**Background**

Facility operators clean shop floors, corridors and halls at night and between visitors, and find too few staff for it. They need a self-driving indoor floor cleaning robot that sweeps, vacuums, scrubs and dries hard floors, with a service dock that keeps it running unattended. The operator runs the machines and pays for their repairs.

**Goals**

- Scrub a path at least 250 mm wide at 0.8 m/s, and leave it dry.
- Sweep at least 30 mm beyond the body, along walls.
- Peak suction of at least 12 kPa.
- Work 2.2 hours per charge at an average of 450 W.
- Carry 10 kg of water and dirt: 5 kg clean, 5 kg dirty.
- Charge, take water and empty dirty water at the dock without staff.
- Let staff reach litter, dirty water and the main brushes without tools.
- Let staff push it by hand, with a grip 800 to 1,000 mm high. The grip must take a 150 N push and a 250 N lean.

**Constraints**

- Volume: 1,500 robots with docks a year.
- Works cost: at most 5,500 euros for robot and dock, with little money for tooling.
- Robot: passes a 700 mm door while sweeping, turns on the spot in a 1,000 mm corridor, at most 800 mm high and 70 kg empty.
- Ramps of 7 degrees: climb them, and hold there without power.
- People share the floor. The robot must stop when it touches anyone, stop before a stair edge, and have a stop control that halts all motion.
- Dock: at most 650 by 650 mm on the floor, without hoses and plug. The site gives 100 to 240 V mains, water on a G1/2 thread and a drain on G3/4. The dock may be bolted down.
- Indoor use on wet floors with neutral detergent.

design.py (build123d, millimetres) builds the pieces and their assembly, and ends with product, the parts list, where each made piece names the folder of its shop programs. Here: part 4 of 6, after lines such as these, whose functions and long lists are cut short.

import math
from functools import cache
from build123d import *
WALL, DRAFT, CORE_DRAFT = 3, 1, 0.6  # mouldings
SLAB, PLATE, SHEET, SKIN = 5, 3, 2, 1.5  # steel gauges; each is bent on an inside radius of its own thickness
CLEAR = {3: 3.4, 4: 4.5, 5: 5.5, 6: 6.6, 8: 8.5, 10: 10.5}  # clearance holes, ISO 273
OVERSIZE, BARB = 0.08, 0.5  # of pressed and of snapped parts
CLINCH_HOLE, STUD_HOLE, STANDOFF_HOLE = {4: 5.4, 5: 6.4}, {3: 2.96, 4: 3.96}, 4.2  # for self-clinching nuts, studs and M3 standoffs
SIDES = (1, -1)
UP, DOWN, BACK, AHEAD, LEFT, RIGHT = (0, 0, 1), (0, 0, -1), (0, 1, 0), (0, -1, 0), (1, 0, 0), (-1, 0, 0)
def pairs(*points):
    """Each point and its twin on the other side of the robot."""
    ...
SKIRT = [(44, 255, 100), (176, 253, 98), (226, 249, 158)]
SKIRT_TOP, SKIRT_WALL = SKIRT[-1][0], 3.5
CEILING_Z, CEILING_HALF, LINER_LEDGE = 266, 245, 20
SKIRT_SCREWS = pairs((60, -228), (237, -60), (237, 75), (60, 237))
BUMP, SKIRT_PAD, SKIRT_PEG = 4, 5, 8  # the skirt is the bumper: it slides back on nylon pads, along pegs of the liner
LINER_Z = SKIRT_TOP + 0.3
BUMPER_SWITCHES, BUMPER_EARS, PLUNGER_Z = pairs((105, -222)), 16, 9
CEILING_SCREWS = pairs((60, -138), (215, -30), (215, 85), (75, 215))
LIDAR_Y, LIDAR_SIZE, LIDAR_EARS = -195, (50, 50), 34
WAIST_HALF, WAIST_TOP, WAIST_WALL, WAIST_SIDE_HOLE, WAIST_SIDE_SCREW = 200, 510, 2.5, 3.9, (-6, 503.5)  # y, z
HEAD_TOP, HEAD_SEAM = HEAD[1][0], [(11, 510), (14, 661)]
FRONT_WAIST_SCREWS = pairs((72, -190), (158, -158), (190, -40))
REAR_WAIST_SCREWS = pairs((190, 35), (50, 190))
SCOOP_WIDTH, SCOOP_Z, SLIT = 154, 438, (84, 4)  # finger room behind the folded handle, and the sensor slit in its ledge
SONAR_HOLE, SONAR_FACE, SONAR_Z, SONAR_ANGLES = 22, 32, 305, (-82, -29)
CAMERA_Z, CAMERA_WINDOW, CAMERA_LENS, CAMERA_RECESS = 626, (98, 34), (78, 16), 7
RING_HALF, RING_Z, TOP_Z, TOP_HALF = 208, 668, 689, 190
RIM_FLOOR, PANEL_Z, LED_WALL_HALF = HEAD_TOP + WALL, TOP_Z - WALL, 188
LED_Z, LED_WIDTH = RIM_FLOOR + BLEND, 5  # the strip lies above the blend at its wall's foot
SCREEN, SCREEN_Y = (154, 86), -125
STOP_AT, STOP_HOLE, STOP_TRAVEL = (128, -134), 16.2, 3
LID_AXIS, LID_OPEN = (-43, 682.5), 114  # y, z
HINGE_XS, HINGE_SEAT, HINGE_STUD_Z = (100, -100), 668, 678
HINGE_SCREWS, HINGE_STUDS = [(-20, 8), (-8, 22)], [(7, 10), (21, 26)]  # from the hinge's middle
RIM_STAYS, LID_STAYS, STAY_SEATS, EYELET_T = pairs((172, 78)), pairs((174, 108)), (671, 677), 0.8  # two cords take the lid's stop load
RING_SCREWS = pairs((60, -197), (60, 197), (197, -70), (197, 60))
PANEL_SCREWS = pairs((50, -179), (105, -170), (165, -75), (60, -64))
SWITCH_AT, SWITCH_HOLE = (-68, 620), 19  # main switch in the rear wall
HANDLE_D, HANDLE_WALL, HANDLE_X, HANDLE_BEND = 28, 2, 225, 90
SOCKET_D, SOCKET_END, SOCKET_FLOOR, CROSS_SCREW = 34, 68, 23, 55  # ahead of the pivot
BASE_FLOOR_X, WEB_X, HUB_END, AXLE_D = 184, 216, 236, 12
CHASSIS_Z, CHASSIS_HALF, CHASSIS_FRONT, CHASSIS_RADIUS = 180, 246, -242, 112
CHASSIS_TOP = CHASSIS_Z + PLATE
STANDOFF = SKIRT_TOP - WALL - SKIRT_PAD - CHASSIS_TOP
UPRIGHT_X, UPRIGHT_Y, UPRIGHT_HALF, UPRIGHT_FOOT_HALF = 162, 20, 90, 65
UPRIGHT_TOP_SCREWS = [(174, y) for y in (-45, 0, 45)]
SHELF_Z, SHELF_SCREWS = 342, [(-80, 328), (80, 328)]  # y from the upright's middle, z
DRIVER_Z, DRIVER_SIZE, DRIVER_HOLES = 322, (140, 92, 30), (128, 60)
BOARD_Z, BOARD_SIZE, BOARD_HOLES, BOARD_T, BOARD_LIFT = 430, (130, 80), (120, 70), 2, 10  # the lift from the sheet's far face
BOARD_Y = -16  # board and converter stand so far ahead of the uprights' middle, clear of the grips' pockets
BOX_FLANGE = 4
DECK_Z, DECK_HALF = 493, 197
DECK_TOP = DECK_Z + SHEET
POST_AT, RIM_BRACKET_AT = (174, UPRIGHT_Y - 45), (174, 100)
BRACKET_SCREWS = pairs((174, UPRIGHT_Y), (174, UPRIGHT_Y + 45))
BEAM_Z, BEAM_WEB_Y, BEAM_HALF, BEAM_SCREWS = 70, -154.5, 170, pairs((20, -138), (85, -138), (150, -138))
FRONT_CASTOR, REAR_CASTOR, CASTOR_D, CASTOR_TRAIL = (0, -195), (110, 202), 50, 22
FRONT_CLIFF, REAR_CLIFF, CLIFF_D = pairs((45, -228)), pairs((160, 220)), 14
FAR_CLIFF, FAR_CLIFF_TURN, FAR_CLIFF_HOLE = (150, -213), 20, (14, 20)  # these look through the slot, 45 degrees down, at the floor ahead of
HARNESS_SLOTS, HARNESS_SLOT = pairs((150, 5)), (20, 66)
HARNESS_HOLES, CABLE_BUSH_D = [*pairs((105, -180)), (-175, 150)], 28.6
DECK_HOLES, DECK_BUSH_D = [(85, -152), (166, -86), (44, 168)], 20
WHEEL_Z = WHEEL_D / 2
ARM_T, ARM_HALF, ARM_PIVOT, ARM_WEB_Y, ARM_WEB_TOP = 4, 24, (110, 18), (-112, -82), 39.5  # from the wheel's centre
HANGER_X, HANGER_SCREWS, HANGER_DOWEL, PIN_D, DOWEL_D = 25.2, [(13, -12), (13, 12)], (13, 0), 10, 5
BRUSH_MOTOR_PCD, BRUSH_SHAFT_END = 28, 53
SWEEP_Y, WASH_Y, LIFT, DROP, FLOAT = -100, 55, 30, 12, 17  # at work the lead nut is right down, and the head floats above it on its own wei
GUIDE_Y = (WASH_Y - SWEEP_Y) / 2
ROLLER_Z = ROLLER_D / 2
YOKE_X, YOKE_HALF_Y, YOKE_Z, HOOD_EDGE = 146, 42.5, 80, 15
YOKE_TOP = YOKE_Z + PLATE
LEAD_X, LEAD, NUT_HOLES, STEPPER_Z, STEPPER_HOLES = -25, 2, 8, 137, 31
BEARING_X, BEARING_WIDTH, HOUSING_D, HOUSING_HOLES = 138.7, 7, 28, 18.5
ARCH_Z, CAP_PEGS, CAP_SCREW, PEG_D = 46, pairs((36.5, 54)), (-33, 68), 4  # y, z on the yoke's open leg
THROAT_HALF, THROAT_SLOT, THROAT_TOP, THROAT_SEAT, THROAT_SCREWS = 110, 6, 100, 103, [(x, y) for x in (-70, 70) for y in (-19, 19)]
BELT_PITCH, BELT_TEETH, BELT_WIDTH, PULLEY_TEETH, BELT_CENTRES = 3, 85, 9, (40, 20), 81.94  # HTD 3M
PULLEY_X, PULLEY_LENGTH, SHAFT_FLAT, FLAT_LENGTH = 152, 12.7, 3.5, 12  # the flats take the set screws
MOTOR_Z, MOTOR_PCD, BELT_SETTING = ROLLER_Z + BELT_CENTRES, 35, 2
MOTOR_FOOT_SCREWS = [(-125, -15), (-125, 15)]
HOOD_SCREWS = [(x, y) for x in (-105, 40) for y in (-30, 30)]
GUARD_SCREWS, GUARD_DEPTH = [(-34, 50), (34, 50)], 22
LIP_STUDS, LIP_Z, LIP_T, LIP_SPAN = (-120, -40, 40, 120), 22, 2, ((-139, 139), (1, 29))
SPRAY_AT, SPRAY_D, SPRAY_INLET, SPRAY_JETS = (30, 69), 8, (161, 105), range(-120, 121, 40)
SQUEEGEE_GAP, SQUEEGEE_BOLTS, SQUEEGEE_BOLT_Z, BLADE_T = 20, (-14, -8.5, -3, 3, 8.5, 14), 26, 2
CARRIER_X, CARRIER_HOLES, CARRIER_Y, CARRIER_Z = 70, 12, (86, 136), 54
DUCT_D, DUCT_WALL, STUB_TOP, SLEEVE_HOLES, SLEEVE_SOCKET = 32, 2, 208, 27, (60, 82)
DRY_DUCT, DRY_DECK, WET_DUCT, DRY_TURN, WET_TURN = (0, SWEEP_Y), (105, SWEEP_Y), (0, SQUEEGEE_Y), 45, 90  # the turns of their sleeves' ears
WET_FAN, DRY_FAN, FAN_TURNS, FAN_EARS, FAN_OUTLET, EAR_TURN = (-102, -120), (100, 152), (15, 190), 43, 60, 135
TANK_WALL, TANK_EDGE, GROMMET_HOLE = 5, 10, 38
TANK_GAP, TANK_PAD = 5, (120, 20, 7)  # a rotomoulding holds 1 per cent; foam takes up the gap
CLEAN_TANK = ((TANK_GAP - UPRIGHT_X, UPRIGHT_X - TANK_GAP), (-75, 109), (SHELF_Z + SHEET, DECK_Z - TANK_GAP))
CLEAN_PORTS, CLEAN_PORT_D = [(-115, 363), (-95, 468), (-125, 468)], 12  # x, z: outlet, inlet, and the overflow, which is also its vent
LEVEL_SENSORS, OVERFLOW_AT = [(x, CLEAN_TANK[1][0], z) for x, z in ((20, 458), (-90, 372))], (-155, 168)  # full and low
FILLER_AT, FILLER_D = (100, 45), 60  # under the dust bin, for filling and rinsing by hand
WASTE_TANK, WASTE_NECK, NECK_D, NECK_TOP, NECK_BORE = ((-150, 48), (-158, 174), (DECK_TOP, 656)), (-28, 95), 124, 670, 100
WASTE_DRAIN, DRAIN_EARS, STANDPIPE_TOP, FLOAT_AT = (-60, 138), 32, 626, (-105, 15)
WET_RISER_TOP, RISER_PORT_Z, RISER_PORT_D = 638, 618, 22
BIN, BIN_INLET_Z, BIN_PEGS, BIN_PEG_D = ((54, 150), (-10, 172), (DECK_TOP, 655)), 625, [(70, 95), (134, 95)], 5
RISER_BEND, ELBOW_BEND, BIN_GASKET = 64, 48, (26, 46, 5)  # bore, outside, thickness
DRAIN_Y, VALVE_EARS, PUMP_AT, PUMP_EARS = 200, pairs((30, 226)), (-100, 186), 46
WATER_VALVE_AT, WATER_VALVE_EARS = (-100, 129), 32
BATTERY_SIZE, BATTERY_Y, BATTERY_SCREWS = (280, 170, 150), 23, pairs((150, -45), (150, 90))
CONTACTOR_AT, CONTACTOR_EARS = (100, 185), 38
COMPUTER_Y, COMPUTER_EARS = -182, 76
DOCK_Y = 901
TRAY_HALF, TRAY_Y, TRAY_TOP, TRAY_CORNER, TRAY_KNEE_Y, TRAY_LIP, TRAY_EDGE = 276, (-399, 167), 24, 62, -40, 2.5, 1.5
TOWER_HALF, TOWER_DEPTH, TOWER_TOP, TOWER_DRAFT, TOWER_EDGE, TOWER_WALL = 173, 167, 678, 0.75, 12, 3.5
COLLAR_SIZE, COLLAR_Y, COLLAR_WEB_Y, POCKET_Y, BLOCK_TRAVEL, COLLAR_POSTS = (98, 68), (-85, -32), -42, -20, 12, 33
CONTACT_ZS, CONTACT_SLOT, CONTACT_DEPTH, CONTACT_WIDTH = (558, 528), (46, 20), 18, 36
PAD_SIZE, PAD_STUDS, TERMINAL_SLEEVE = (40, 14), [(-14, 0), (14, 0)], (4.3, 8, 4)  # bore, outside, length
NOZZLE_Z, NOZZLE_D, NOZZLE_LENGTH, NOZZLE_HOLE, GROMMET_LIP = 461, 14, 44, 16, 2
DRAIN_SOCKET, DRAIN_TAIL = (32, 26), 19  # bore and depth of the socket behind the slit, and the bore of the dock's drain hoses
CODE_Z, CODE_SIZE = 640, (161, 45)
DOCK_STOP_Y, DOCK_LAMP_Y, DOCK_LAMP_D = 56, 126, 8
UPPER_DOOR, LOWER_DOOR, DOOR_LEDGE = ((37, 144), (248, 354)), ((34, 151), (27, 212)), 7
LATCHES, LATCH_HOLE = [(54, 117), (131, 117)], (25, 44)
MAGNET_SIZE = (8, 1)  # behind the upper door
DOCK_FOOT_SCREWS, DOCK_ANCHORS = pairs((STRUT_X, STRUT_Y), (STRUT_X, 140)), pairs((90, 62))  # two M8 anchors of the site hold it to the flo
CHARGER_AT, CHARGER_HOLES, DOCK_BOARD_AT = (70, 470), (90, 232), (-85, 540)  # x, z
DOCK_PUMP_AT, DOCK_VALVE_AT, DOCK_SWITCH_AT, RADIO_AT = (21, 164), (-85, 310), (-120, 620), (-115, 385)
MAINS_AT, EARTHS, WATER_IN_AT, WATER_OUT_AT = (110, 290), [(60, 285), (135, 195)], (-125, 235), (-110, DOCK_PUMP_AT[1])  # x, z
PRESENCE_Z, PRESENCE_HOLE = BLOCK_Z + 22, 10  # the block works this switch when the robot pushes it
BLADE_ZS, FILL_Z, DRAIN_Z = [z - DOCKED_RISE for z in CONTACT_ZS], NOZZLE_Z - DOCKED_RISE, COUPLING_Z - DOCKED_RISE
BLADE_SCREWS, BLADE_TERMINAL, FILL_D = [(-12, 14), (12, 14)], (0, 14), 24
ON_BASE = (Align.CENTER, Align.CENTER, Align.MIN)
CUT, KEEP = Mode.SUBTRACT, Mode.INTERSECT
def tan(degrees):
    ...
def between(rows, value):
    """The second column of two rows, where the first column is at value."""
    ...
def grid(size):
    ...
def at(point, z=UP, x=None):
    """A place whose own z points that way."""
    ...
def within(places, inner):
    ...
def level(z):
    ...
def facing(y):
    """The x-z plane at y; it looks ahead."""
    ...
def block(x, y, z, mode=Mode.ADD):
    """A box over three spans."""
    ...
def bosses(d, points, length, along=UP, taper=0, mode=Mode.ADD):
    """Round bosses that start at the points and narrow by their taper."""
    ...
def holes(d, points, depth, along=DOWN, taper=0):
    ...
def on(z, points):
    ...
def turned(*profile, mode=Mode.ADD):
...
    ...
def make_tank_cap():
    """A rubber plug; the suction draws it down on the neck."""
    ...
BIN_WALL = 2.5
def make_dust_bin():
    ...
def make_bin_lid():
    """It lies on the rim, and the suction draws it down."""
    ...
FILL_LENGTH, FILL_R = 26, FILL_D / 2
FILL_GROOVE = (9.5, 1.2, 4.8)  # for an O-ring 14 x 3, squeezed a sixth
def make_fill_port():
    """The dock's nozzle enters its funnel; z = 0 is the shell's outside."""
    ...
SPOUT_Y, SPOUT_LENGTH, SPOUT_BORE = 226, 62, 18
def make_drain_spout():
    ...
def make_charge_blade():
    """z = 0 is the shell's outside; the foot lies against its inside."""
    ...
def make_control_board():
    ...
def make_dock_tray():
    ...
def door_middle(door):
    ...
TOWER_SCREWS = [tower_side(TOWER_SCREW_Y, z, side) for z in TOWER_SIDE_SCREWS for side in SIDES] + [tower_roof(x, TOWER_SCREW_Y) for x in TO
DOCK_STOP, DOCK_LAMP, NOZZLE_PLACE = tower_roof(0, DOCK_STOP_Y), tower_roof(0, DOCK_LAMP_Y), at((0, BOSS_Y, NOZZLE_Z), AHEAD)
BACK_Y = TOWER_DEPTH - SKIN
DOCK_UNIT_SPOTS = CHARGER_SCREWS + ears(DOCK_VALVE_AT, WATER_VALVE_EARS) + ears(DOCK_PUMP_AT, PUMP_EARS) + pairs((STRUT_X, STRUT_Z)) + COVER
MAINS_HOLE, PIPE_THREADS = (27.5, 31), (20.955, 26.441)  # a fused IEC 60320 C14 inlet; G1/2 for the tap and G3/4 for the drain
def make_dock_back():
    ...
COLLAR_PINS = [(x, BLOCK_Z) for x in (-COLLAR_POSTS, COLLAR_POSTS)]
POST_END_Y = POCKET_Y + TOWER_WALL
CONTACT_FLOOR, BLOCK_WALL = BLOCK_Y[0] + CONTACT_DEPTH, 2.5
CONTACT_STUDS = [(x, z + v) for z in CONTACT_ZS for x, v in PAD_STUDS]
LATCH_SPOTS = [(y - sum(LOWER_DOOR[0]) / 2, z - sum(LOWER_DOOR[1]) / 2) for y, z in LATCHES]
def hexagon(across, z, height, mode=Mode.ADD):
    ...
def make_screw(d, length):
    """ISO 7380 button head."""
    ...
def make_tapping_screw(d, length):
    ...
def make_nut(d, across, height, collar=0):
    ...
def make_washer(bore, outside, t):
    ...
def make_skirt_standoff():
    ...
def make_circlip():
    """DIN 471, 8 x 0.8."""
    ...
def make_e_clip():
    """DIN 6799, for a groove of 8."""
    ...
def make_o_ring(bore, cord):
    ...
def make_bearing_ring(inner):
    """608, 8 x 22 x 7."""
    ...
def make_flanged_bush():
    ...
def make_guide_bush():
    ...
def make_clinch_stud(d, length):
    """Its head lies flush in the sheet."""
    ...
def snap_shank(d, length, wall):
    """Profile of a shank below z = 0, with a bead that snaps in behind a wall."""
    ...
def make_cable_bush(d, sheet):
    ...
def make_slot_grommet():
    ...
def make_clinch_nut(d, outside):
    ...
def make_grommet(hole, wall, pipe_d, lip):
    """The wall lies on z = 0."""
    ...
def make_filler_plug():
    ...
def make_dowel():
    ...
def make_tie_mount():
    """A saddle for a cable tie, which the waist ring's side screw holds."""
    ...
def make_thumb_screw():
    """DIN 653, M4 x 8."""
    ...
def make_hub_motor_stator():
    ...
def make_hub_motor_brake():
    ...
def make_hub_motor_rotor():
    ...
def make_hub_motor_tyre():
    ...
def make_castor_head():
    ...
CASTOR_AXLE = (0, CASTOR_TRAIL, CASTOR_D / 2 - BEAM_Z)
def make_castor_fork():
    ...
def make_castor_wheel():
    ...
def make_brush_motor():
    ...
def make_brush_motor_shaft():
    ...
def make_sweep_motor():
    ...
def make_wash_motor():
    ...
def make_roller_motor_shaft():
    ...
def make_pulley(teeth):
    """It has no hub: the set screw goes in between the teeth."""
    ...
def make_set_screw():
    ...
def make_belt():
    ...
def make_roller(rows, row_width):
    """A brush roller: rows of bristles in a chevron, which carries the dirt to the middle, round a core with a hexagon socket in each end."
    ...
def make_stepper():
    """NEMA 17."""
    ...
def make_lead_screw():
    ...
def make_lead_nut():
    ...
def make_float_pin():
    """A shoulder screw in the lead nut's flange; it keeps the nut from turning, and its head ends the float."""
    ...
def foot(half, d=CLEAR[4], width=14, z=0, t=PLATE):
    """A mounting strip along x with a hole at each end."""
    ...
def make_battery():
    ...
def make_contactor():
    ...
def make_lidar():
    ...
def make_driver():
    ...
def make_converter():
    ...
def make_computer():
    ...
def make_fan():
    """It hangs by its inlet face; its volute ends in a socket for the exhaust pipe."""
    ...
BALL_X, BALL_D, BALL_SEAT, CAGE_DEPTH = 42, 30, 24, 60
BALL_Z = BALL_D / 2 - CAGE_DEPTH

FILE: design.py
def make_shut_off_cage():
    """On the standpipe's top, at z = 0. The air comes in low, through screened windows, and turns twice; water or foam lifts the ball to its seat."""
    d, t = DUCT_D + 6, 1.5
    with BuildPart() as cage:
        extrude(oval(Plane.XY, (BALL_X + d, d), middle=(BALL_X / 2, 0)), 24.5)
        bosses(d, [(0, 0, 0)], FAN_SOCKET, DOWN)
        bosses(d, [(BALL_X, 0, 0)], CAGE_DEPTH + t, DOWN)
        extrude(oval(level(t), (BALL_X + d, d), -t, (BALL_X / 2, 0)), 24.5 - 2 * t, mode=CUT)
        holes(DUCT_D - OVERSIZE, [(0, 0, 0)], FAN_SOCKET)
        holes(DUCT_D - 2 * DUCT_WALL, [(0, 0, 0)], t, UP)
        holes(BALL_D + 1, [(BALL_X, 0, 0)], CAGE_DEPTH)
        holes(BALL_SEAT, [(BALL_X, 0, 0)], t, UP)
        block((BALL_X - 11, BALL_X + 11), (-d, d), (4 - CAGE_DEPTH, -4), CUT)
    return cage.part


def make_shut_off_ball():
    with BuildPart() as ball:
        Sphere(BALL_D / 2)
    return ball.part


def pump_body(d):
    foot(PUMP_EARS)
    block((-38, -4), (-d / 2, d / 2), (0, d + 4))
    bosses(d - 2, [(-4, 0, d / 2 + 3)], 42, LEFT)


PUMP_PORTS, DRAIN_PUMP_IN, DRAIN_PUMP_OUT = [(-21, side * 9.5, 54) for side in SIDES], (-21, 16, 88), (-58, 0, 35)


def make_water_pump():
    with BuildPart() as pump:
        pump_body(38)
        bosses(8, PUMP_PORTS, 12, DOWN)
    return pump.part


def make_drain_pump():
    with BuildPart() as pump:
        pump_body(64)
        bosses(DRAIN_TAIL, [DRAIN_PUMP_IN], 20, DOWN)
        bosses(DRAIN_TAIL, [DRAIN_PUMP_OUT], 20, LEFT)
    return pump.part


def make_water_valve():
    with BuildPart() as valve:
        foot(WATER_VALVE_EARS, width=11)
        extrude(centred(Plane.XY, (26, 26), 3), 22)
        bosses(24, [(0, 0, 22)], 28)
        bosses(8, [(-26, 0, 15)], 52, LEFT)
    return valve.part


def make_drain_valve():
    """An angle valve, from the chassis' top under its inlet."""
    z, y = DRAIN_Z - CHASSIS_TOP, SPOUT_Y - DRAIN_Y
    with BuildPart() as valve:
        block((-19, 19), (-19, y + 16), (-32, 6))
        extrude(oval(Plane.XY, (2 * VALVE_EARS[0][0] + 14, 14), middle=(0, VALVE_EARS[0][1] - DRAIN_Y)), PLATE)
        holes(CLEAR[4], [(x, v - DRAIN_Y, 0) for x, v in VALVE_EARS], PLATE, UP)
        bosses(25, [(0, 0, 6)], 30)
        bosses(34, [(0, 0, -32)], 42, DOWN)
        holes(19, [(0, 0, 36)], 46 - z)
        holes(19, [(0, 0, z)], y, BACK)
        holes(FILL_D, [(0, y, z)], 16, BACK)
    return valve.part


HOSE_Z = (CHASSIS_TOP + 10, DECK_Z - BOX_FLANGE - 4)


def make_drain_hose():
    low, high = Vector(0, DRAIN_Y, HOSE_Z[0]), Vector(*WASTE_DRAIN, HOSE_Z[1])
    with BuildPart() as hose:
        with BuildLine() as path:
            FilletPolyline(low, low + Vector(0, 0, 105), high - Vector(0, 0, 65), high, radius=100)
        tube(path.wire(), DUCT_D, 3.5)
    return hose.part


def make_hose_clip():
    with BuildPart() as clip:
        add(pipe(DUCT_D + 1.4, 0.8, 9))
        block((DUCT_D / 2, DUCT_D / 2 + 8), (-9, 9), (0, 9))
    return clip.part


def make_barb(wall):
    """A push-in hose fitting; its plug lies below z = 0."""
    with BuildPart() as barb:
        turned((2.5, -8), *snap_shank(CLEAN_PORT_D, 8, wall), (9, 0), (9, 4), (4, 4), (4, 16), (2.5, 16))
    return barb.part


UNION_DEPTH, CONNECTOR_LENGTH = 12, 30


def make_fill_elbow():
    """Its union nut draws it on the end of the port, at z = 0."""
    with BuildPart() as elbow:
        hexagon(28, -UNION_DEPTH, UNION_DEPTH + 3)
        bosses(18, [(0, 0, 3)], 12)
        bosses(8, [(0, 0, 8)], 22, LEFT)
        holes(FILL_D, [(0, 0, 0)], UNION_DEPTH)
        holes(6, [(0, 0, 0)], 11, UP)
        holes(5, [(0, 0, 8)], 22, LEFT)
    return elbow.part


def make_hose_connector():
    with BuildPart() as connector:
        hexagon(18, 0, 17)
        bosses(8, [(0, 0, 0)], CONNECTOR_LENGTH)
        holes(12, [(0, 0, 0)], 14, UP)
        Hole(2.5)
    return connector.part


def make_level_sensor():
    with BuildPart() as sensor:
        turned((0, -13), *snap_shank(CLEAN_PORT_D, 8, TANK_WALL), (9, 0), (9, 3), (6, 3), (6, 14), (0, 14))
    return sensor.part


def make_plug(bore):
    with BuildPart() as plug:
        bosses(bore + OVERSIZE, [(0, 0, 0)], 8, DOWN)
    return plug.part


def make_float_switch():
    with BuildPart() as switch:
        turned((0, 3), (9, 3), (9, 0), *snap_shank(CLEAN_PORT_D, 8, TANK_WALL)[::-1], (3, -8), (3, -47), (5.8, -47), (5.8, -65), (0, -65))
    return switch.part


def make_filter():
    with BuildPart() as pad:
        extrude(centred(Plane.XY, (56, 44), 18), 22)
    return pad.part


def make_bin_gasket():
    return make_washer(*BIN_GASKET)


def make_tank_pad():
    """Foam that a tank squeezes by a third."""
    with BuildPart() as pad:
        Box(*TANK_PAD, align=ON_BASE)
    return pad.part


def make_dust_bag():
    """Its collar is pushed into the bin's inlet, whose outer face lies at the origin."""
    with BuildPart() as bag:
        for inset, mode in ((0, Mode.ADD), (1.5, CUT)):
            extrude(centred(facing(4 + 2 * inset), (76, 128), 14, -inset, (0, -44)), 3 * inset - 124, mode=mode)
        bosses(DUCT_D + 0.8, [(0, 0.4, 0)], 4, BACK)
        holes(DUCT_D - 4, [(0, 0, 0)], 8, BACK)
    return bag.part


def make_sonar():
    with BuildPart() as sonar:
        face = SONAR_FACE / 2
        turned((0, -18), *snap_shank(SONAR_HOLE, 18, WALL + 0.45), (face, 0), (face, 2), (face - 1.5, 3.2), (10, 3.2), (10, 2.4), (9, 2.4), (9, 3.2), (0, 3.2))
    return sonar.part


def make_rear_camera():
    with BuildPart() as camera:
        turned((0, -18), *snap_shank(SONAR_HOLE, 18, WALL), (14, 0), (13, 2), (6, 2), (5, 0.5), (0, 1.5))
    return camera.part


def make_cliff_sensor():
    with BuildPart() as sensor:
        turned((0, -6), *snap_shank(CLIFF_D, 6, PLATE), (9, 0), (9, 18), (0, 18))
    return sensor.part


def make_far_cliff_sensor():
    """It stands on the ceiling plate and looks down and along -y."""
    w = FAR_CLIFF_HOLE[0] / 2
    with BuildPart() as sensor:
        extrude(outline(Plane.YZ, [(-12, 0), (13, 0), (23, 10), (10.5, 22.5)]), w + 2, both=True)
        extrude(centred(Plane.XY, FAR_CLIFF_HOLE, 3), -2 * SKIN)
        block((-w - BARB, w + BARB), (-5, 5), (-2 * SKIN, -SKIN))  # clips
        holes(10, [(0, -6, -7)], 15, (0, 1, 1))
    return sensor.part


PLUNGER_D, PLUNGER_Y = 7, round(SKIRT_WALL - between([(SKIRT[1][0] - 1, SKIRT[1][1]), (SKIRT_TOP - WALL, SKIRT[2][1])], CHASSIS_TOP + PLUNGER_Z) - BUMPER_SWITCHES[0][1], 1)


def make_plunger(length):
    """From its round tip at the origin."""
    with BuildPart() as plunger:
        bosses(PLUNGER_D, [(0, 0, 0)], length)
        fillet(plunger.edges().group_by(Axis.Z)[0], 3)
    return plunger.part


def make_bumper_switch():
    with BuildPart() as switch:
        foot(BUMPER_EARS, width=11)
        block((-9, 9), (-16, 14), (0, 2 * PLUNGER_Z))
        holes(PLUNGER_D + 0.1, [(0, PLUNGER_Y, PLUNGER_Z)], 20 + BUMP + 1, BACK)
    return switch.part


def make_presence_switch():
    """Its flange lies on the floor of the tower's pocket, at z = 0."""
    with BuildPart() as switch:
        turned((0, -26), *snap_shank(PRESENCE_HOLE, 26, TOWER_WALL), (6.5, 0), (6.5, 1.5), (PLUNGER_D / 2 + 0.05, 1.5), (PLUNGER_D / 2 + 0.05, -21), (0, -21))
    return switch.part


def make_radio():
    with BuildPart() as radio:
        extrude(centred(Plane.XY, (30, 48), 3), 10)
    return radio.part


def make_depth_camera():
    with BuildPart() as camera:
        extrude(oval(Plane.XY, (90, 25)), -20)
        with Locations((-25, 0), (0, 0), (12, 0), (27, 0)):
            Hole(4, 0.6)
    return camera.part


def make_slit_sensor():
    with BuildPart() as sensor:
        extrude(oval(Plane.XY, SLIT, -0.1), WALL - 0.4)
        block((-46, 46), (-2.6, 16), (-12, 0))
    return sensor.part


def make_screen():
    """z = 0 is the panel's underside; the glass lies flush with its top."""
    with BuildPart() as screen:
        extrude(centred(Plane.XY, SCREEN, 1), WALL)
        extrude(centred(Plane.XY, SCREEN, 1, 5), -7)
    return screen.part


def make_stop_body():
    floor = 4 - STOP_TRAVEL
    with BuildPart() as body:
        turned((0, -30), (7.5, -30), (7.5, -12), (8, -12), (8, 0), (10, 0), (10, 4), (9.05, 4), (9.05, floor), (5.05, floor), (5.05, -10), (0, -10))
    return body.part


def make_stop_head():
    with BuildPart() as head:
        turned((0, -6), (5, -6), (5, 4), (9, 4), (9, 8), (12.5, 11), (13, 17), (11.5, 18.5), (0, 19))
    return head.part


def make_main_switch(wall):
    with BuildPart() as switch:
        turned((0, -20), *snap_shank(SWITCH_HOLE, 20, wall), (11, 0), (10.5, 2), (7, 2), (7, 3), (0, 3))
    return switch.part


def make_lamp():
    with BuildPart() as lamp:
        turned((0, -14), *snap_shank(DOCK_LAMP_D, 14, TOWER_WALL), (6, 0), (5.5, 0.8), (0, 1.2))
    return lamp.part


def make_led_strip():
    with BuildPart() as strip:
        extrude(square(LED_Z, LED_WALL_HALF + 1.6), LED_WIDTH)
        extrude(square(LED_Z, LED_WALL_HALF), LED_WIDTH, mode=CUT)
    return strip.part


def make_backlight():
    with BuildPart() as panel_light:
        extrude(centred(Plane.XY, CODE_SIZE, 3, 2), -6)
    return panel_light.part


def make_hinge_fixed_leaf():
    """From the lid's axis."""
    seat = HINGE_SEAT - LID_AXIS[1]
    with BuildPart() as leaf:
        block((-26, -1), (0.5, 26), (seat, seat + 2))
        block((-26, -1), (0.5, 2.5), (seat, 0))
        bosses(6, [(-26, 0, 0)], 25, LEFT)
        bosses(3, [(-1, 0, 0)], 20, LEFT)
        holes(3.2, on(seat, HINGE_SCREWS), 2, UP)
    return leaf.part


def make_hinge_moving_leaf():
    seat = HINGE_STUD_Z - LID_AXIS[1]
    with BuildPart() as leaf:
        block((-0.8, 27), (0, 31), (seat - 1.5, seat))
        block((-0.8, 27), (0, 2), (seat, 0))
        bosses(6, [(-0.8, 0, 0)], 27.8, LEFT)
        holes(3.06, [(-0.8, 0, 0)], 20, LEFT)
        bosses(4 + OVERSIZE / 2, on(seat, HINGE_STUDS), 7)  # knurled studs
    return leaf.part


def make_door_latch():
    """A flush slide latch; its sprung bolt, toward x, lies behind the tower's wall."""
    with BuildPart() as latch:
        extrude(centred(Plane.XY, LATCH_HOLE, 2, 4), 2)
        extrude(centred(Plane.XY, LATCH_HOLE, 2), -13)
        extrude(centred(level(2), (17, 36), 2, middle=(1, 0)), -13, mode=CUT)
        block((-8, 8), (-LATCH_HOLE[1] / 2 - BARB, LATCH_HOLE[1] / 2 + BARB), (-SKIN - 2, -SKIN))  # clips
        extrude(outline(Plane.XZ, [(10, -TOWER_WALL - 0.05), (15.2, -TOWER_WALL - 0.05), (15.2, -6), (12.5, -11), (10, -11)]), 16, both=True)
    return latch.part


def make_magnet():
    with BuildPart() as magnet:
        bosses(MAGNET_SIZE[0], [(0, 0, 0)], MAGNET_SIZE[1])
        chamfer(magnet.edges().filter_by(GeomType.CIRCLE), 0.15)
    return magnet.part


def make_mains_inlet():
    """IEC 60320 C14, snap-in, with fuse."""
    with BuildPart() as inlet:
        extrude(centred(Plane.XY, MAINS_HOLE, 2, 2), 3)
        extrude(centred(Plane.XY, MAINS_HOLE, 2), -24)
        block((-MAINS_HOLE[0] / 2 - BARB, MAINS_HOLE[0] / 2 + BARB), (-6, 6), (-SKIN - 2, -SKIN))  # clips
        with Locations((0, 5)):
            add(extrude(centred(level(3), (24, 16), 3), -16, mode=Mode.PRIVATE), mode=CUT)
        bosses(3, on(-13, [(-7, 3), (7, 3), (0, 7)]), 12)
        block((-12, 12), (-14, -6), (3, 4))  # fuse drawer
    return inlet.part


BULKHEAD_THREAD, INLET_TAIL, OUTLET_TAIL = 20, 26, (32, 0, DRAIN_PUMP_OUT[2])


def bulkhead(d):
    """A wall fitting's threaded shank under its hexagon, which lies on z = 0."""
    hexagon(round(d + 6), 0, 8)
    bosses(d, [(0, 0, 0)], BULKHEAD_THREAD, DOWN)
    holes(d - 7, [(0, 0, 0)], BULKHEAD_THREAD)


def make_water_inlet():
    with BuildPart() as fitting:
        bulkhead(PIPE_THREADS[0])
        bosses(8, [(0, 0, 0)], INLET_TAIL)
        holes(5, [(0, 0, 0)], INLET_TAIL, UP)
    return fitting.part


def make_drain_outlet():
    reach, _, height = OUTLET_TAIL
    with BuildPart() as fitting:
        bulkhead(PIPE_THREADS[1])
        bosses(DRAIN_TAIL + 4, [(0, 0, 0)], height + 11)
        bosses(DRAIN_TAIL, [OUTLET_TAIL], reach, RIGHT)
        holes(DRAIN_TAIL - 4, [(0, 0, 0)], height + 8, UP)
        holes(DRAIN_TAIL - 4.5, [OUTLET_TAIL], reach, RIGHT)
    return fitting.part


# ---------------------------------------------------------------- where the copies stand

def standing(z, points, way=UP):
    return [at((x, y, z), way) for x, y in points]


def across(x, points, way):
    return [at((x, y, z), way) for y, z in points]


def belt_plane(x, z=0):
    """On a head's belt side, looking out, with its y upward."""
    return at((-x, 0, z), RIGHT, AHEAD)


HERE, DOCK = Location(), Location((0, DOCK_Y, 0))
PIVOTS = [pivot_place(side) for side in SIDES]
CASTORS = standing(BEAM_Z, [FRONT_CASTOR, *REAR_CASTORS])
HUBS = within(WHEELS, [at((0, 0, 0), LEFT)])
PINS = [wheel * at((side * (HANGER_X + PLATE), *ARM_PIVOT), (side, 0, 0)) for wheel, side in zip(WHEELS, SIDES)]
BRUSH_AXES = standing(0, BRUSHES)
HOUSINGS = within(HEADS, [at((-YOKE_X, 0, ROLLER_Z), RIGHT)])
CAPS = within(HEADS, [at((YOKE_X, 0, 0), LEFT)])
BEARINGS = [seat * Pos(0, 0, BEARING_X - YOKE_X) for housing, cap in zip(HOUSINGS, CAPS) for seat in (housing, housing * Pos(0, 0, -BEARING_WIDTH), cap * Pos(0, ROLLER_Z))]
ROLLERS = within(HEADS, [at((0, 0, ROLLER_Z), LEFT)])
MOTORS = within(HEADS, [belt_plane(YOKE_X - PLATE, MOTOR_Z)])
PULLEYS = [within(HEADS, [belt_plane(PULLEY_X, z)]) for z in (ROLLER_Z, MOTOR_Z)]
STEPPERS = within(HEADS, [at((LEAD_X, GUIDE_Y, STEPPER_Z), DOWN)])
ON_UPRIGHT = lambda z, lift=SHEET: within(UPRIGHTS, [at((UPRIGHT_X + lift, 0, z), LEFT)])
BOARDS = [Pos(0, BOARD_Y) * ON_UPRIGHT(BOARD_Z, BOARD_LIFT)[0], DOCK * at((DOCK_BOARD_AT[0], TOWER_DEPTH - BOARD_LIFT, DOCK_BOARD_AT[1]), AHEAD)]
CONVERTER = Pos(0, BOARD_Y) * ON_UPRIGHT(BOARD_Z, BOARD_LIFT)[1]
STOPS = [at((*STOP_AT, TOP_Z)), DOCK * DOCK_STOP]
HINGES = [Location((x, *LID_AXIS)) for x in HINGE_XS]
ON_BACK = lambda points, lift=0: [DOCK * at((x, BACK_Y - lift, z), AHEAD) for x, z in points]
BEHIND_BACK = lambda points: [DOCK * at((x, TOWER_DEPTH, z), BACK) for x, z in points]
ON_CONTACTS = lambda y, way: [DOCK * at((x, y, z), way) for x, z in CONTACT_STUDS]
DOOR_EARTHS = [DOCK * door_middle(door) * at((0, rise, -SKIN), DOWN) for door, rise in ((UPPER_DOOR, 0), (LOWER_DOOR, 60))]
STAY_EYELETS = standing(STAY_SEATS[0], RIM_STAYS) + standing(STAY_SEATS[1], LID_STAYS, DOWN)
ON_LIP = lambda y: within(HEADS, [at((x, y, LIP_Z), BACK) for x in LIP_STUDS])
DOOR_LATCHES = [DOCK * door_middle(LOWER_DOOR) * Location((*spot, 0), (0, 0, turn)) for spot, turn in zip(LATCH_SPOTS, (180, 0))]
SLEEVES = [Location((*middle, z), (0, 0, turn)) for middle, z, turn in ((DRY_DUCT, CHASSIS_TOP, DRY_TURN), (WET_DUCT, CHASSIS_TOP, WET_TURN), (DRY_DECK, DECK_TOP, 0))]
BUMPER_PLUNGERS = [at((x, y + PLUNGER_Y, CHASSIS_TOP + PLUNGER_Z), BACK) for x, y in BUMPER_SWITCHES]
PRESENCE_PLUNGER = DOCK * at((0, COLLAR_WEB_Y, PRESENCE_Z), BACK)
CAGE = Location((*WET_FAN, STANDPIPE_TOP), (0, 0, 45))
BALL = CAGE * Pos(BALL_X, 0, BALL_Z)
BIN_INLET = at((DRY_DECK[0], BIN_FACE_Y, BIN_INLET_Z), (0, -1, -tan(CORE_DRAFT)))
TANK_PADS = [*[at((side * UPRIGHT_X, UPRIGHT_Y, 420), (-side, 0, 0)) for side in SIDES],  # on the uprights, the shelf's lips, the deck and the rim
             *[at((0, y - way * TANK_GAP, SHELF_Z + 22), (0, way, 0)) for y, way in zip(CLEAN_TANK[1], SIDES)],
             *[at(point, DOWN, BACK) for point in (*pairs((30, UPRIGHT_Y, DECK_Z)), (-85, -80, HEAD_TOP), (15, -80, HEAD_TOP))]]
PADS = [DOCK * at((0, CONTACT_FLOOR, z), AHEAD) for z in CONTACT_ZS]
BLADE_STUDS = within(BLADE_PLACES, [at((*BLADE_TERMINAL, -WALL), DOWN)])
LUGS = within(BLADE_STUDS, [Location((0, 0, PLATE), (0, 0, 225))]) + [pad * at((0, 0, -TERMINAL_SLEEVE[2]), DOWN) * Rot(0, 0, turn) for pad, turn in zip(PADS, (120, 300))]
BULKHEADS = [WATER_IN_AT, WATER_OUT_AT]

# Screws: name, (diameter, length), places. Whole diameters are ISO 7380 with a locking patch, the others thread-forming.
SCREWS = {
    "Chassis screw": ((5, 10), standing(CHASSIS_Z - PLATE, HUNG_SCREWS, DOWN)),
    "Castor screw": ((5, 12), standing(CHASSIS_Z - SLAB, CASTOR_SCREWS, DOWN)),
    "Lidar screw": ((4, 6), standing(CHASSIS_Z - PLATE, LIDAR_SCREWS, DOWN)),
    "Rod screw": ((6, 12), standing(CHASSIS_TOP, GUIDES + SPRING_RODS)),
    "Stop screw": ((6, 12), standing(YOKE_Z - DROP - STOP_WASHER[2], GUIDES, DOWN)),
    "Brush motor screw": ((3, 8), standing(BEAM_Z, BRUSH_MOTOR_SCREWS, DOWN)),
    "Brush screw": ((4, 10), standing(BRUSH_SHAFT_END - 3, BRUSHES, DOWN)),
    "Stepper screw": ((3, 6), within([CRADLE], standing(STEPPER_Z - PLATE, STEPPER_SCREWS, DOWN))),
    "Throat screw": ((4, 6), within(HEADS[:1], standing(YOKE_TOP + PLATE, THROAT_SCREWS))),
    "Hood screw": ((4, 6), within(HEADS, standing(YOKE_Z - SKIN, HOOD_SCREWS, DOWN))),
    "Housing screw": ((4, 6), within(HOUSINGS, standing(PLATE, ears((0, 0), HOUSING_HOLES)))),
    "Bush screw": ((4, 10), within(HEADS, standing(YOKE_TOP + 6, BUSH_SCREWS))),
    "Motor foot screw": ((4, 6), within(HEADS, standing(YOKE_TOP + PLATE, MOTOR_FOOT_SCREWS))),
    "Motor screw": ((3, 8), within(HEADS, across(-YOKE_X, MOTOR_SCREWS, RIGHT))),
    "Guard screw": ((4, 6), within(HEADS, across(-YOKE_X - 2, GUARD_SCREWS, RIGHT))),
    "Squeegee bolt": ((4, 35), squeegee_bolts(SQUEEGEE_GAP / 2 + BLADE_T + SKIN)),
    "Carrier screw": ((4, 6), standing(YOKE_TOP + PLATE, CARRIER_SCREWS)),
    "Squeegee screw": ((4.2, 13), standing(CARRIER_Z + PLATE, CARRIER_BOSSES)),
    "Unit screw": ((4, 6), standing(CHASSIS_TOP + PLATE, SLEEVE_SCREWS + UNIT_SCREWS)),
    "Battery screw": ((5, 10), standing(CHASSIS_TOP + PLATE, BATTERY_SCREWS)),
    "Upright screw": ((5, 8), standing(CHASSIS_TOP + SHEET, UPRIGHT_SCREWS)),
    "Shelf screw": ((4, 8), within(UPRIGHTS, across(UPRIGHT_X + SHEET, SHELF_SCREWS, LEFT))),
    "Converter screw": ((3, 10), within([CONVERTER], standing(BOX_FLANGE, grid(BOARD_HOLES)))),
    "Board screw": ((3, 6), within(BOARDS, standing(BOARD_T, grid(BOARD_HOLES)))),
    "Skirt screw": ((4, 16), standing(LINER_Z + WALL, SKIRT_SCREWS)),
    "Ceiling screw": ((3.5, 9.5), standing(CEILING_Z + SKIN, CEILING_SCREWS)),
    "Lower grip screw": ((3, 35), within(GRIP_PLACES, GRIP_SCREW_PLACES[::2])),
    "Upper grip screw": ((3, 30), within(GRIP_PLACES, GRIP_SCREW_PLACES[1::2])),
    "Bracket screw": ((5, 10), standing(DECK_TOP + PLATE, BRACKET_SCREWS)),
    "Blade screw": ((4, 12), BLADE_SCREW_PLACES),
    "Waist screw": ((4, 25), standing(WAIST_TOP + WALL, FRONT_WAIST_SCREWS + REAR_WAIST_SCREWS)),
    "Side screw": ((3.5, 9.5), WAIST_SIDES),
    "Handle screw": ((4.2, 32), within(PIVOTS, [Pos(CROSS_SCREW, 0, HANDLE_X + SOCKET_D / 2 - 0.8)])),
    "Top screw": ((3.5, 13), standing(HEAD_TOP, RING_SCREWS + PANEL_SCREWS, DOWN)),
    "Hinge screw": ((2.9, 9.5), standing(HINGE_SEAT + 2, hinge_points(HINGE_SCREWS))),
    "Stay screw": ((2.9, 9.5), within(STAY_EYELETS, [Pos(0, 0, EYELET_T)])),
    "Rim screw": ((5, 10), standing(RIM_FLOOR, RIM_SCREWS)),
    "Dock foot screw": ((4.2, 13), within([DOCK], standing(TRAY_TOP + SKIN, DOCK_FOOT_SCREWS[2:]))),
    "Strut screw": ((4.2, 16), within([DOCK], standing(TRAY_TOP + SKIN + PLATE, DOCK_FOOT_SCREWS[:2]))),
    "Dock unit screw": ((4, 12), BEHIND_BACK(DOCK_UNIT_SPOTS + EARTHS)),

    "Collar screw": ((4.2, 13), [DOCK * at((x, POST_END_Y + 1, z), BACK) for x, z in COLLAR_PINS]),
    "Tower screw": ((2.9, 9.5), within([DOCK], TOWER_SCREWS)),
}


def screws(name):
    (d, length), places = SCREWS[name]
    return [place * (make_screw if d == int(d) else make_tapping_screw)(d, length) for place in places]


def copies_of(shape, places):
    return [place * shape for place in places]


if __name__ == "__main__":
    lock_nut = {3: make_nut(3, 5.5, 2.4, 1.6), 4: make_nut(4, 7, 3.2, 1.8), 6: make_nut(6, 10, 5.2, 1.8), 8: make_nut(8, 13, 6.8, 2.4)}
    assembly = Compound(children=[
        HERE * make_chassis(),  # Chassis-1
        *copies_of(make_clinch_nut(5, 8.7), standing(CHASSIS_Z, UPRIGHT_SCREWS + BATTERY_SCREWS, DOWN) + standing(CHASSIS_TOP, HUNG_SCREWS + CASTOR_SCREWS)),  # Chassis clinch nut
        *copies_of(make_dowel(), standing(CHASSIS_Z - PLATE - 1, DOWELS)),  # Dowel
        HERE * make_front_beam(),  # Front beam-1
        *copies_of(make_castor_bracket(), standing(0, REAR_CASTORS)),  # Castor bracket
        *copies_of(make_castor_head(), CASTORS),  # Castor head
        *copies_of(make_castor_fork(), CASTORS),  # Castor fork
        *copies_of(make_castor_wheel(), within(CASTORS, [at(CASTOR_AXLE, LEFT)])),  # Castor wheel
        *copies_of(make_nut(10, 16, 8.4), [place * Pos(0, 0, t) for place, t in zip(CASTORS, (PLATE, SLAB, SLAB))]),  # Castor nut
        *copies_of(make_cliff_sensor(), standing(BEAM_Z + PLATE, FRONT_CLIFF) + standing(CHASSIS_TOP, REAR_CLIFF)),  # Cliff sensor
        *copies_of(make_cable_bush(CABLE_BUSH_D, PLATE), standing(CHASSIS_TOP, HARNESS_HOLES)),  # Cable bush
        *copies_of(make_slot_grommet(), standing(CHASSIS_TOP, HARNESS_SLOTS)),  # Slot grommet
        Pos(*OVERFLOW_AT, CHASSIS_TOP) * make_barb(PLATE),  # Overflow outlet-1
        *copies_of(make_arm_hanger(), HANGERS),  # Arm hanger
        *copies_of(make_wheel_arm(), WHEELS),  # Wheel arm
        *copies_of(make_flanged_bush(), within(WHEELS, [at((side * ARM_HALF, *ARM_PIVOT), (side, 0, 0)) for side in SIDES])),  # Arm bush
        *copies_of(make_arm_pin(), PINS),  # Arm pin
        *copies_of(make_e_clip(), within(PINS, [Pos(0, 0, -PIN_GRIP - 1.02)])),  # Pin clip
        *copies_of(make_hub_motor_stator(), HUBS),  # Hub motor stator
        *copies_of(make_hub_motor_brake(), HUBS),  # Hub motor brake
        *copies_of(make_hub_motor_rotor(), HUBS),  # Hub motor rotor
        *copies_of(make_hub_motor_tyre(), HUBS),  # Tyre
        *copies_of(make_nut(12, 18, 6), within(WHEELS, [at((side * ARM_HALF, 0, 0), (side, 0, 0)) for side in SIDES])),  # Axle nut
        *copies_of(make_spring_rod(), standing(CHASSIS_Z, SPRING_RODS)),  # Spring rod
        *copies_of(make_arm_spring(), standing(WHEEL_Z + ARM_WEB_TOP, SPRING_RODS)),  # Arm spring
        *copies_of(make_washer(*STOP_WASHER), standing(CHASSIS_Z - ROD_DROOP, SPRING_RODS, DOWN) + standing(YOKE_Z - DROP, GUIDES, DOWN)),  # Stop washer
        *copies_of(lock_nut[6], standing(CHASSIS_Z - ROD_DROOP - STOP_WASHER[2], SPRING_RODS, DOWN)),  # Rod nut
        *copies_of(make_brush_motor(), standing(BEAM_Z + PLATE, BRUSHES, DOWN)),  # Brush motor
        *copies_of(make_brush_motor_shaft(), standing(BEAM_Z + PLATE, BRUSHES, DOWN)),  # Brush motor shaft
        *copies_of(make_brush_hub(), BRUSH_AXES),  # Brush hub
        *copies_of(make_tuft(), within(BRUSH_AXES, TUFT_PLACES)),  # Tuft
        CRADLE * make_lift_cradle(),  # Lift cradle-1
        *copies_of(make_stepper(), STEPPERS),  # Lift motor
        *copies_of(make_lead_screw(), STEPPERS),  # Lead screw
        *copies_of(make_lead_nut(), within(HEADS, [Pos(LEAD_X, GUIDE_Y, YOKE_Z)])),  # Lead nut
        *copies_of(make_float_pin(), within(HEADS, standing(YOKE_Z, FLOAT_PINS))),  # Float pin
        *copies_of(make_guide_rod(), standing(CHASSIS_Z, GUIDES)),  # Guide rod
        *copies_of(make_guide_bush(), standing(YOKE_TOP, GUIDES)),  # Guide bush
        HEADS[0] * make_sweep_yoke(),  # Sweep yoke-1
        HEADS[1] * make_wash_yoke(),  # Wash yoke-1
        HEADS[0] * make_sweep_hood(),  # Sweep hood-1
        HEADS[1] * make_wash_hood(),  # Wash hood-1
        *copies_of(make_floor_lip(), HEADS),  # Floor lip
        *copies_of(make_lip_strap(), HEADS),  # Lip strap
        *copies_of(make_clinch_stud(3, 10), ON_LIP(YOKE_HALF_Y - SKIN)),  # Lip stud
        *copies_of(lock_nut[3], ON_LIP(YOKE_HALF_Y + LIP_T + SKIN)),  # Lip nut
        ROLLERS[0] * make_roller(6, 4),  # Sweep roller-1
        ROLLERS[1] * make_roller(12, 6),  # Wash roller-1
        *copies_of(make_roller_shaft(), ROLLERS),  # Roller shaft
        *copies_of(make_idler_stub(), ROLLERS),  # Idler stub
        *copies_of(make_circlip(), within(ROLLERS, [Pos(0, 0, SHAFT_GROOVE[1] + 0.05)])),  # Shaft clip
        *copies_of(make_bearing_housing(), HOUSINGS),  # Bearing housing
        *copies_of(make_roller_cap(), CAPS),  # Roller cap
        *copies_of(make_thumb_screw(), within(CAPS, [Pos(*CAP_SCREW, PLATE)])),  # Thumb screw
        *copies_of(make_bearing_ring(False), BEARINGS),  # Bearing outer ring
        *copies_of(make_bearing_ring(True), BEARINGS),  # Bearing inner ring
        *copies_of(make_motor_bracket(), HEADS),  # Motor bracket
        MOTORS[0] * make_sweep_motor(),  # Sweep motor-1
        MOTORS[0] * make_roller_motor_shaft(),  # Sweep motor shaft-1
        MOTORS[1] * make_wash_motor(),  # Wash motor-1
        MOTORS[1] * make_roller_motor_shaft(),  # Wash motor shaft-1
        *copies_of(make_pulley(PULLEY_TEETH[0]), PULLEYS[0]),  # Roller pulley
        *copies_of(make_pulley(PULLEY_TEETH[1]), PULLEYS[1]),  # Motor pulley
        *copies_of(make_set_screw(), within(PULLEYS[0] + PULLEYS[1], [at((SHAFT_FLAT + 4, 0, PULLEY_LENGTH / 2), LEFT)])),  # Set screw
        *copies_of(make_belt(), within(PULLEYS[0], [Pos(0, 0, PULLEY_LENGTH / 2)])),  # Belt
        *copies_of(make_belt_guard(), within(HEADS, [belt_plane(YOKE_X)])),  # Belt guard
        HEADS[0] * make_suction_throat(),  # Suction throat-1
        Pos(*DRY_DUCT, THROAT_SEAT) * make_dry_stub(),  # Dry stub-1
        HEADS[1] * make_spray_bar(),  # Spray bar-1
        HEADS[1] * at(SPRAY_PATH[0], RIGHT) * make_plug(SPRAY_D - 2 * SPRAY_WALL),  # Spray bar plug-1
        HERE * make_squeegee_body(),  # Squeegee body-1
        HERE * make_front_blade(),  # Front blade-1
        HERE * make_rear_blade(),  # Rear blade-1
        HERE * make_front_strap(),  # Front strap-1
        HERE * make_rear_strap(),  # Rear strap-1
        *copies_of(lock_nut[4], squeegee_bolts(-SQUEEGEE_GAP / 2 - BLADE_T - SKIN, -1)),  # Squeegee nut
        *copies_of(make_squeegee_carrier(), standing(0, pairs((CARRIER_X, 0)))),  # Squeegee carrier
        Pos(*WET_DUCT, SQUEEGEE_SEAT) * make_wet_stub(),  # Wet stub-1
        *copies_of(make_o_ring(DUCT_D, 2.5), within(SLEEVES, [Pos(0, 0, 1.5)])),  # Duct seal
        *copies_of(make_duct_sleeve(), SLEEVES),  # Duct sleeve
        *copies_of(make_bumper_switch(), standing(CHASSIS_TOP, BUMPER_SWITCHES)),  # Bumper switch
        *copies_of(make_plunger(20), BUMPER_PLUNGERS),  # Bumper plunger
        Pos(0, BATTERY_Y, CHASSIS_TOP) * make_battery(),  # Battery-1
        Pos(*CONTACTOR_AT, CHASSIS_TOP) * make_contactor(),  # Contactor-1
        Pos(0, LIDAR_Y, CHASSIS_Z) * make_lidar(),  # Lidar-1
        Pos(*PUMP_AT, CHASSIS_TOP) * make_water_pump(),  # Water pump-1
        *copies_of(make_water_valve(), [Pos(*WATER_VALVE_AT, CHASSIS_TOP), *ON_BACK([DOCK_VALVE_AT])]),  # Water valve
        Pos(0, DRAIN_Y, CHASSIS_TOP) * make_drain_valve(),  # Drain valve-1
        at((0, SPOUT_Y, DRAIN_Z), BACK) * make_drain_spout(),  # Drain spout-1
        HERE * make_drain_hose(),  # Drain hose-1
        *copies_of(make_hose_clip(), [Pos(0, DRAIN_Y, HOSE_Z[0] + 8), Location((*WASTE_DRAIN, HOSE_Z[1] - 15), (0, 0, 45))]),  # Hose clip
        Location((*WASTE_DRAIN, DECK_Z), (0, 0, EAR_TURN)) * make_drain_stub(),  # Drain stub-1
        *copies_of(make_upright(), UPRIGHTS),  # Upright
        *copies_of(make_clinch_nut(5, 8.7), within(UPRIGHTS, standing(DECK_Z - SHEET, UPRIGHT_TOP_SCREWS, DOWN))),  # Upright nut
        HERE * make_tank_shelf(),  # Tank shelf-1
        *copies_of(make_clinch_nut(4, 7.9), within(UPRIGHTS, across(UPRIGHT_X - SHEET, SHELF_SCREWS, RIGHT))),  # Shelf nut
        *copies_of(make_clinch_stud(4, 12), within(UPRIGHTS, across(UPRIGHT_X, DRIVER_STUDS, LEFT))),  # Driver stud
        *copies_of(lock_nut[4], within(UPRIGHTS, across(UPRIGHT_X + SHEET + BOX_FLANGE, DRIVER_STUDS, LEFT))),  # Driver nut
        ON_UPRIGHT(DRIVER_Z)[0] * make_driver(),  # Cleaning driver-1
        ON_UPRIGHT(DRIVER_Z)[1] * make_driver(),  # Wheel driver-1
        CONVERTER * make_converter(),  # Converter-1
        *copies_of(make_control_board(), BOARDS),  # Control board
        *copies_of(pipe(STANDOFF_HOLE, 0.6, BOARD_LIFT), within([*BOARDS, CONVERTER], standing(-BOARD_LIFT, grid(BOARD_HOLES)))),  # Board standoff
        HERE * make_clean_tank(),  # Clean tank-1
        *copies_of(make_barb(TANK_WALL), [at((x, CLEAN_TANK[1][1], z), BACK) for x, z in CLEAN_PORTS]),  # Tank fitting
        *copies_of(make_level_sensor(), [at(point, AHEAD) for point in LEVEL_SENSORS]),  # Level sensor
        Pos(*FILLER_AT, CLEAN_TANK[2][1]) * make_filler_plug(),  # Filler plug-1
        *copies_of(make_skirt_standoff(), standing(CHASSIS_TOP, SKIRT_SCREWS)),  # Skirt standoff
        *copies_of(make_washer(4.3, 16, SKIRT_PAD), standing(CHASSIS_TOP + STANDOFF, SKIRT_SCREWS)),  # Skirt pad
        HERE * make_skirt(),  # Skirt-1
        HERE * make_slot_liner(),  # Slot liner-1
        HERE * make_ceiling(),  # Ceiling-1
        *copies_of(make_far_cliff_sensor(), FAR_CLIFFS),  # Far cliff sensor
        Pos(0, COMPUTER_Y, CEILING_Z + SKIN) * make_computer(),  # Computer-1
        *copies_of(make_clinch_stud(4, 12), standing(CEILING_Z, COMPUTER_STUDS)),  # Computer stud
        *copies_of(lock_nut[4], standing(CEILING_Z + SKIN + PLATE, COMPUTER_STUDS)),  # Computer nut
        HERE * make_upper_deck(),  # Upper deck-1
        *copies_of(make_clinch_nut(4, 7.9), standing(DECK_Z, FRONT_WAIST_SCREWS + REAR_WAIST_SCREWS, DOWN)),  # Deck nut
        *copies_of(make_cable_bush(DECK_BUSH_D, SHEET), standing(DECK_TOP, DECK_HOLES)),  # Deck bush
        *copies_of(make_tank_pad(), TANK_PADS),  # Tank pad
        *copies_of(make_fan(), FANS),  # Suction fan
        *copies_of(make_exhaust_pipe(), standing(EXHAUST_Z, EXHAUSTS)),  # Exhaust pipe
        *copies_of(make_clinch_stud(4, 12), standing(DECK_TOP, FAN_STUDS, DOWN)),  # Fan stud
        *copies_of(lock_nut[4], standing(DECK_Z - BOX_FLANGE, FAN_STUDS, DOWN)),  # Fan nut
        *copies_of(make_post(), standing(DECK_TOP, pairs(POST_AT))),  # Post
        Pos(*WET_DUCT, RISER_Z) * make_wet_riser(),  # Wet riser-1
        Pos(*WET_DUCT, WET_RISER_TOP) * make_plug(DUCT_D - 2 * DUCT_WALL),  # Riser plug-1
        Pos(*WET_FAN, DECK_Z - FAN_SOCKET) * make_standpipe(),  # Standpipe-1
        CAGE * make_shut_off_cage(),  # Shut-off cage-1
        BALL * make_shut_off_ball(),  # Shut-off ball-1
        HERE * make_front_shell(),  # Front shell-1
        HERE * make_rear_shell(),  # Rear shell-1
        *copies_of(make_corner_grip(), GRIP_PLACES),  # Corner grip
        *copies_of(make_grip_plate(), within(GRIP_PLACES, [GRIP_PLATE])),  # Grip plate
        *copies_of(make_sonar(), LOWER_SONARS + UPPER_SONARS),  # Ultrasonic sensor
        Pos(0, SLIT_Y, SCOOP_Z - WALL) * make_slit_sensor(),  # Slit sensor-1
        FILL_PLACE * make_fill_port(),  # Fill port-1
        FILL_PLACE * Pos(0, 0, sum(FILL_GROOVE[1:]) / 2) * make_o_ring(NOZZLE_D, 3),  # Fill seal-1
        FILL_PLACE * at((0, 0, -WALL), DOWN) * make_nut(FILL_D, 30, 6),  # Fill port nut-1
        FILL_PLACE * at((0, 0, -FILL_LENGTH), DOWN) * make_fill_elbow(),  # Fill elbow-1
        HERE * make_waist_ring(),  # Waist ring-1
        *copies_of(make_tie_mount(), within(WAIST_SIDES, [at((0, 0, -WAIST_WALL), DOWN)])),  # Tie mount
        HERE * make_left_handle_bracket(),  # Left handle bracket-1
        HERE * make_right_handle_bracket(),  # Right handle bracket-1
        HERE * make_band(),  # Band-1
        CAMERA_PLACE * make_camera_bezel(),  # Camera bezel-1
        CAMERA_PLACE * Pos(0, 0, -CAMERA_RECESS - 2) * make_depth_camera(),  # Depth camera-1
        HERE * make_upper_rear_shell(),  # Upper rear shell-1
        REAR_CAMERA_PLACE * make_rear_camera(),  # Rear camera-1
        *copies_of(make_charge_blade(), BLADE_PLACES),  # Charge blade
        *copies_of(lock_nut[4], within(BLADE_SCREW_PLACES, [at((0, 0, -WALL - PLATE), DOWN)])),  # Blade nut
        *copies_of(make_clinch_stud(4, 12), BLADE_STUDS),  # Blade terminal
        *copies_of(make_pivot_base(), PIVOTS),  # Pivot base
        *copies_of(make_lock_spring(), within(PIVOTS, [Pos(0, 0, BASE_FLOOR_X)])),  # Lock spring
        *copies_of(make_pivot_lock(), PIVOTS),  # Pivot lock
        *copies_of(make_pivot_housing(), PIVOTS),  # Pivot housing
        *copies_of(make_pivot_axle(), PIVOTS),  # Pivot axle
        *copies_of(lock_nut[8], within(PIVOTS, [at((0, 0, UPRIGHT_X), DOWN)])),  # Pivot nut
        *copies_of(make_pivot_button(), PIVOTS),  # Pivot button
        *copies_of(make_pivot_bezel(), PIVOTS),  # Pivot bezel
        HERE * make_handle(),  # Handle-1
        HERE * make_waste_tank(),  # Waste tank-1
        *copies_of(make_grommet(GROMMET_HOLE, TANK_WALL, DUCT_D, 4), standing(DECK_TOP, [WET_DUCT, WET_FAN, WASTE_DRAIN])),  # Tank grommet
        Pos(*FLOAT_AT, WASTE_TANK[2][1]) * make_float_switch(),  # Float switch-1
        Pos(*WASTE_NECK, NECK_TOP) * make_tank_cap(),  # Tank cap-1
        HERE * make_dust_bin(),  # Dust bin-1
        BIN_INLET * make_bin_gasket(),  # Bin gasket-1
        *copies_of(make_clinch_stud(4, 12), standing(DECK_Z, SLEEVE_STUDS)),  # Sleeve stud
        *copies_of(lock_nut[4], standing(DECK_TOP + PLATE, SLEEVE_STUDS)),  # Sleeve nut
        HERE * make_dry_riser(),  # Dry riser-1
        HERE * make_dry_elbow(),  # Dry elbow-1
        Pos(DRY_FAN[0] - 1, DRY_FAN[1] - 7.5, DECK_TOP + BIN_WALL) * make_filter(),  # Filter-1
        Pos(BIN_INLET.position) * make_dust_bag(),  # Dust bag-1
        HERE * make_bin_lid(),  # Bin lid-1
        HERE * make_top_rim(),  # Top rim-1
        HERE * make_led_strip(),  # LED strip-1
        HERE * make_light_ring(),  # Light ring-1
        HERE * make_screen_panel(),  # Screen panel-1
        Pos(0, SCREEN_Y, PANEL_Z) * make_screen(),  # Screen-1
        *copies_of(make_stop_body(), STOPS),  # Stop button body
        *copies_of(make_stop_head(), STOPS),  # Stop button head
        *copies_of(make_washer(16, 21, 4), [place * Pos(0, 0, -wall - 4) for place, wall in zip(STOPS, (WALL, TOWER_WALL))]),  # Stop button nut
        SWITCH_PLACE * make_main_switch(WALL),  # Main switch-1

        *copies_of(make_hinge_fixed_leaf(), HINGES),  # Hinge fixed leaf
        *copies_of(make_hinge_moving_leaf(), HINGES),  # Hinge moving leaf
        HERE * make_lid(),  # Lid-1
        *copies_of(make_washer(3.2, 7, EYELET_T), STAY_EYELETS),  # Stay eyelet
        DOCK * make_dock_tray(),  # Dock tray-1
        DOCK * make_dock_back(),  # Dock back-1
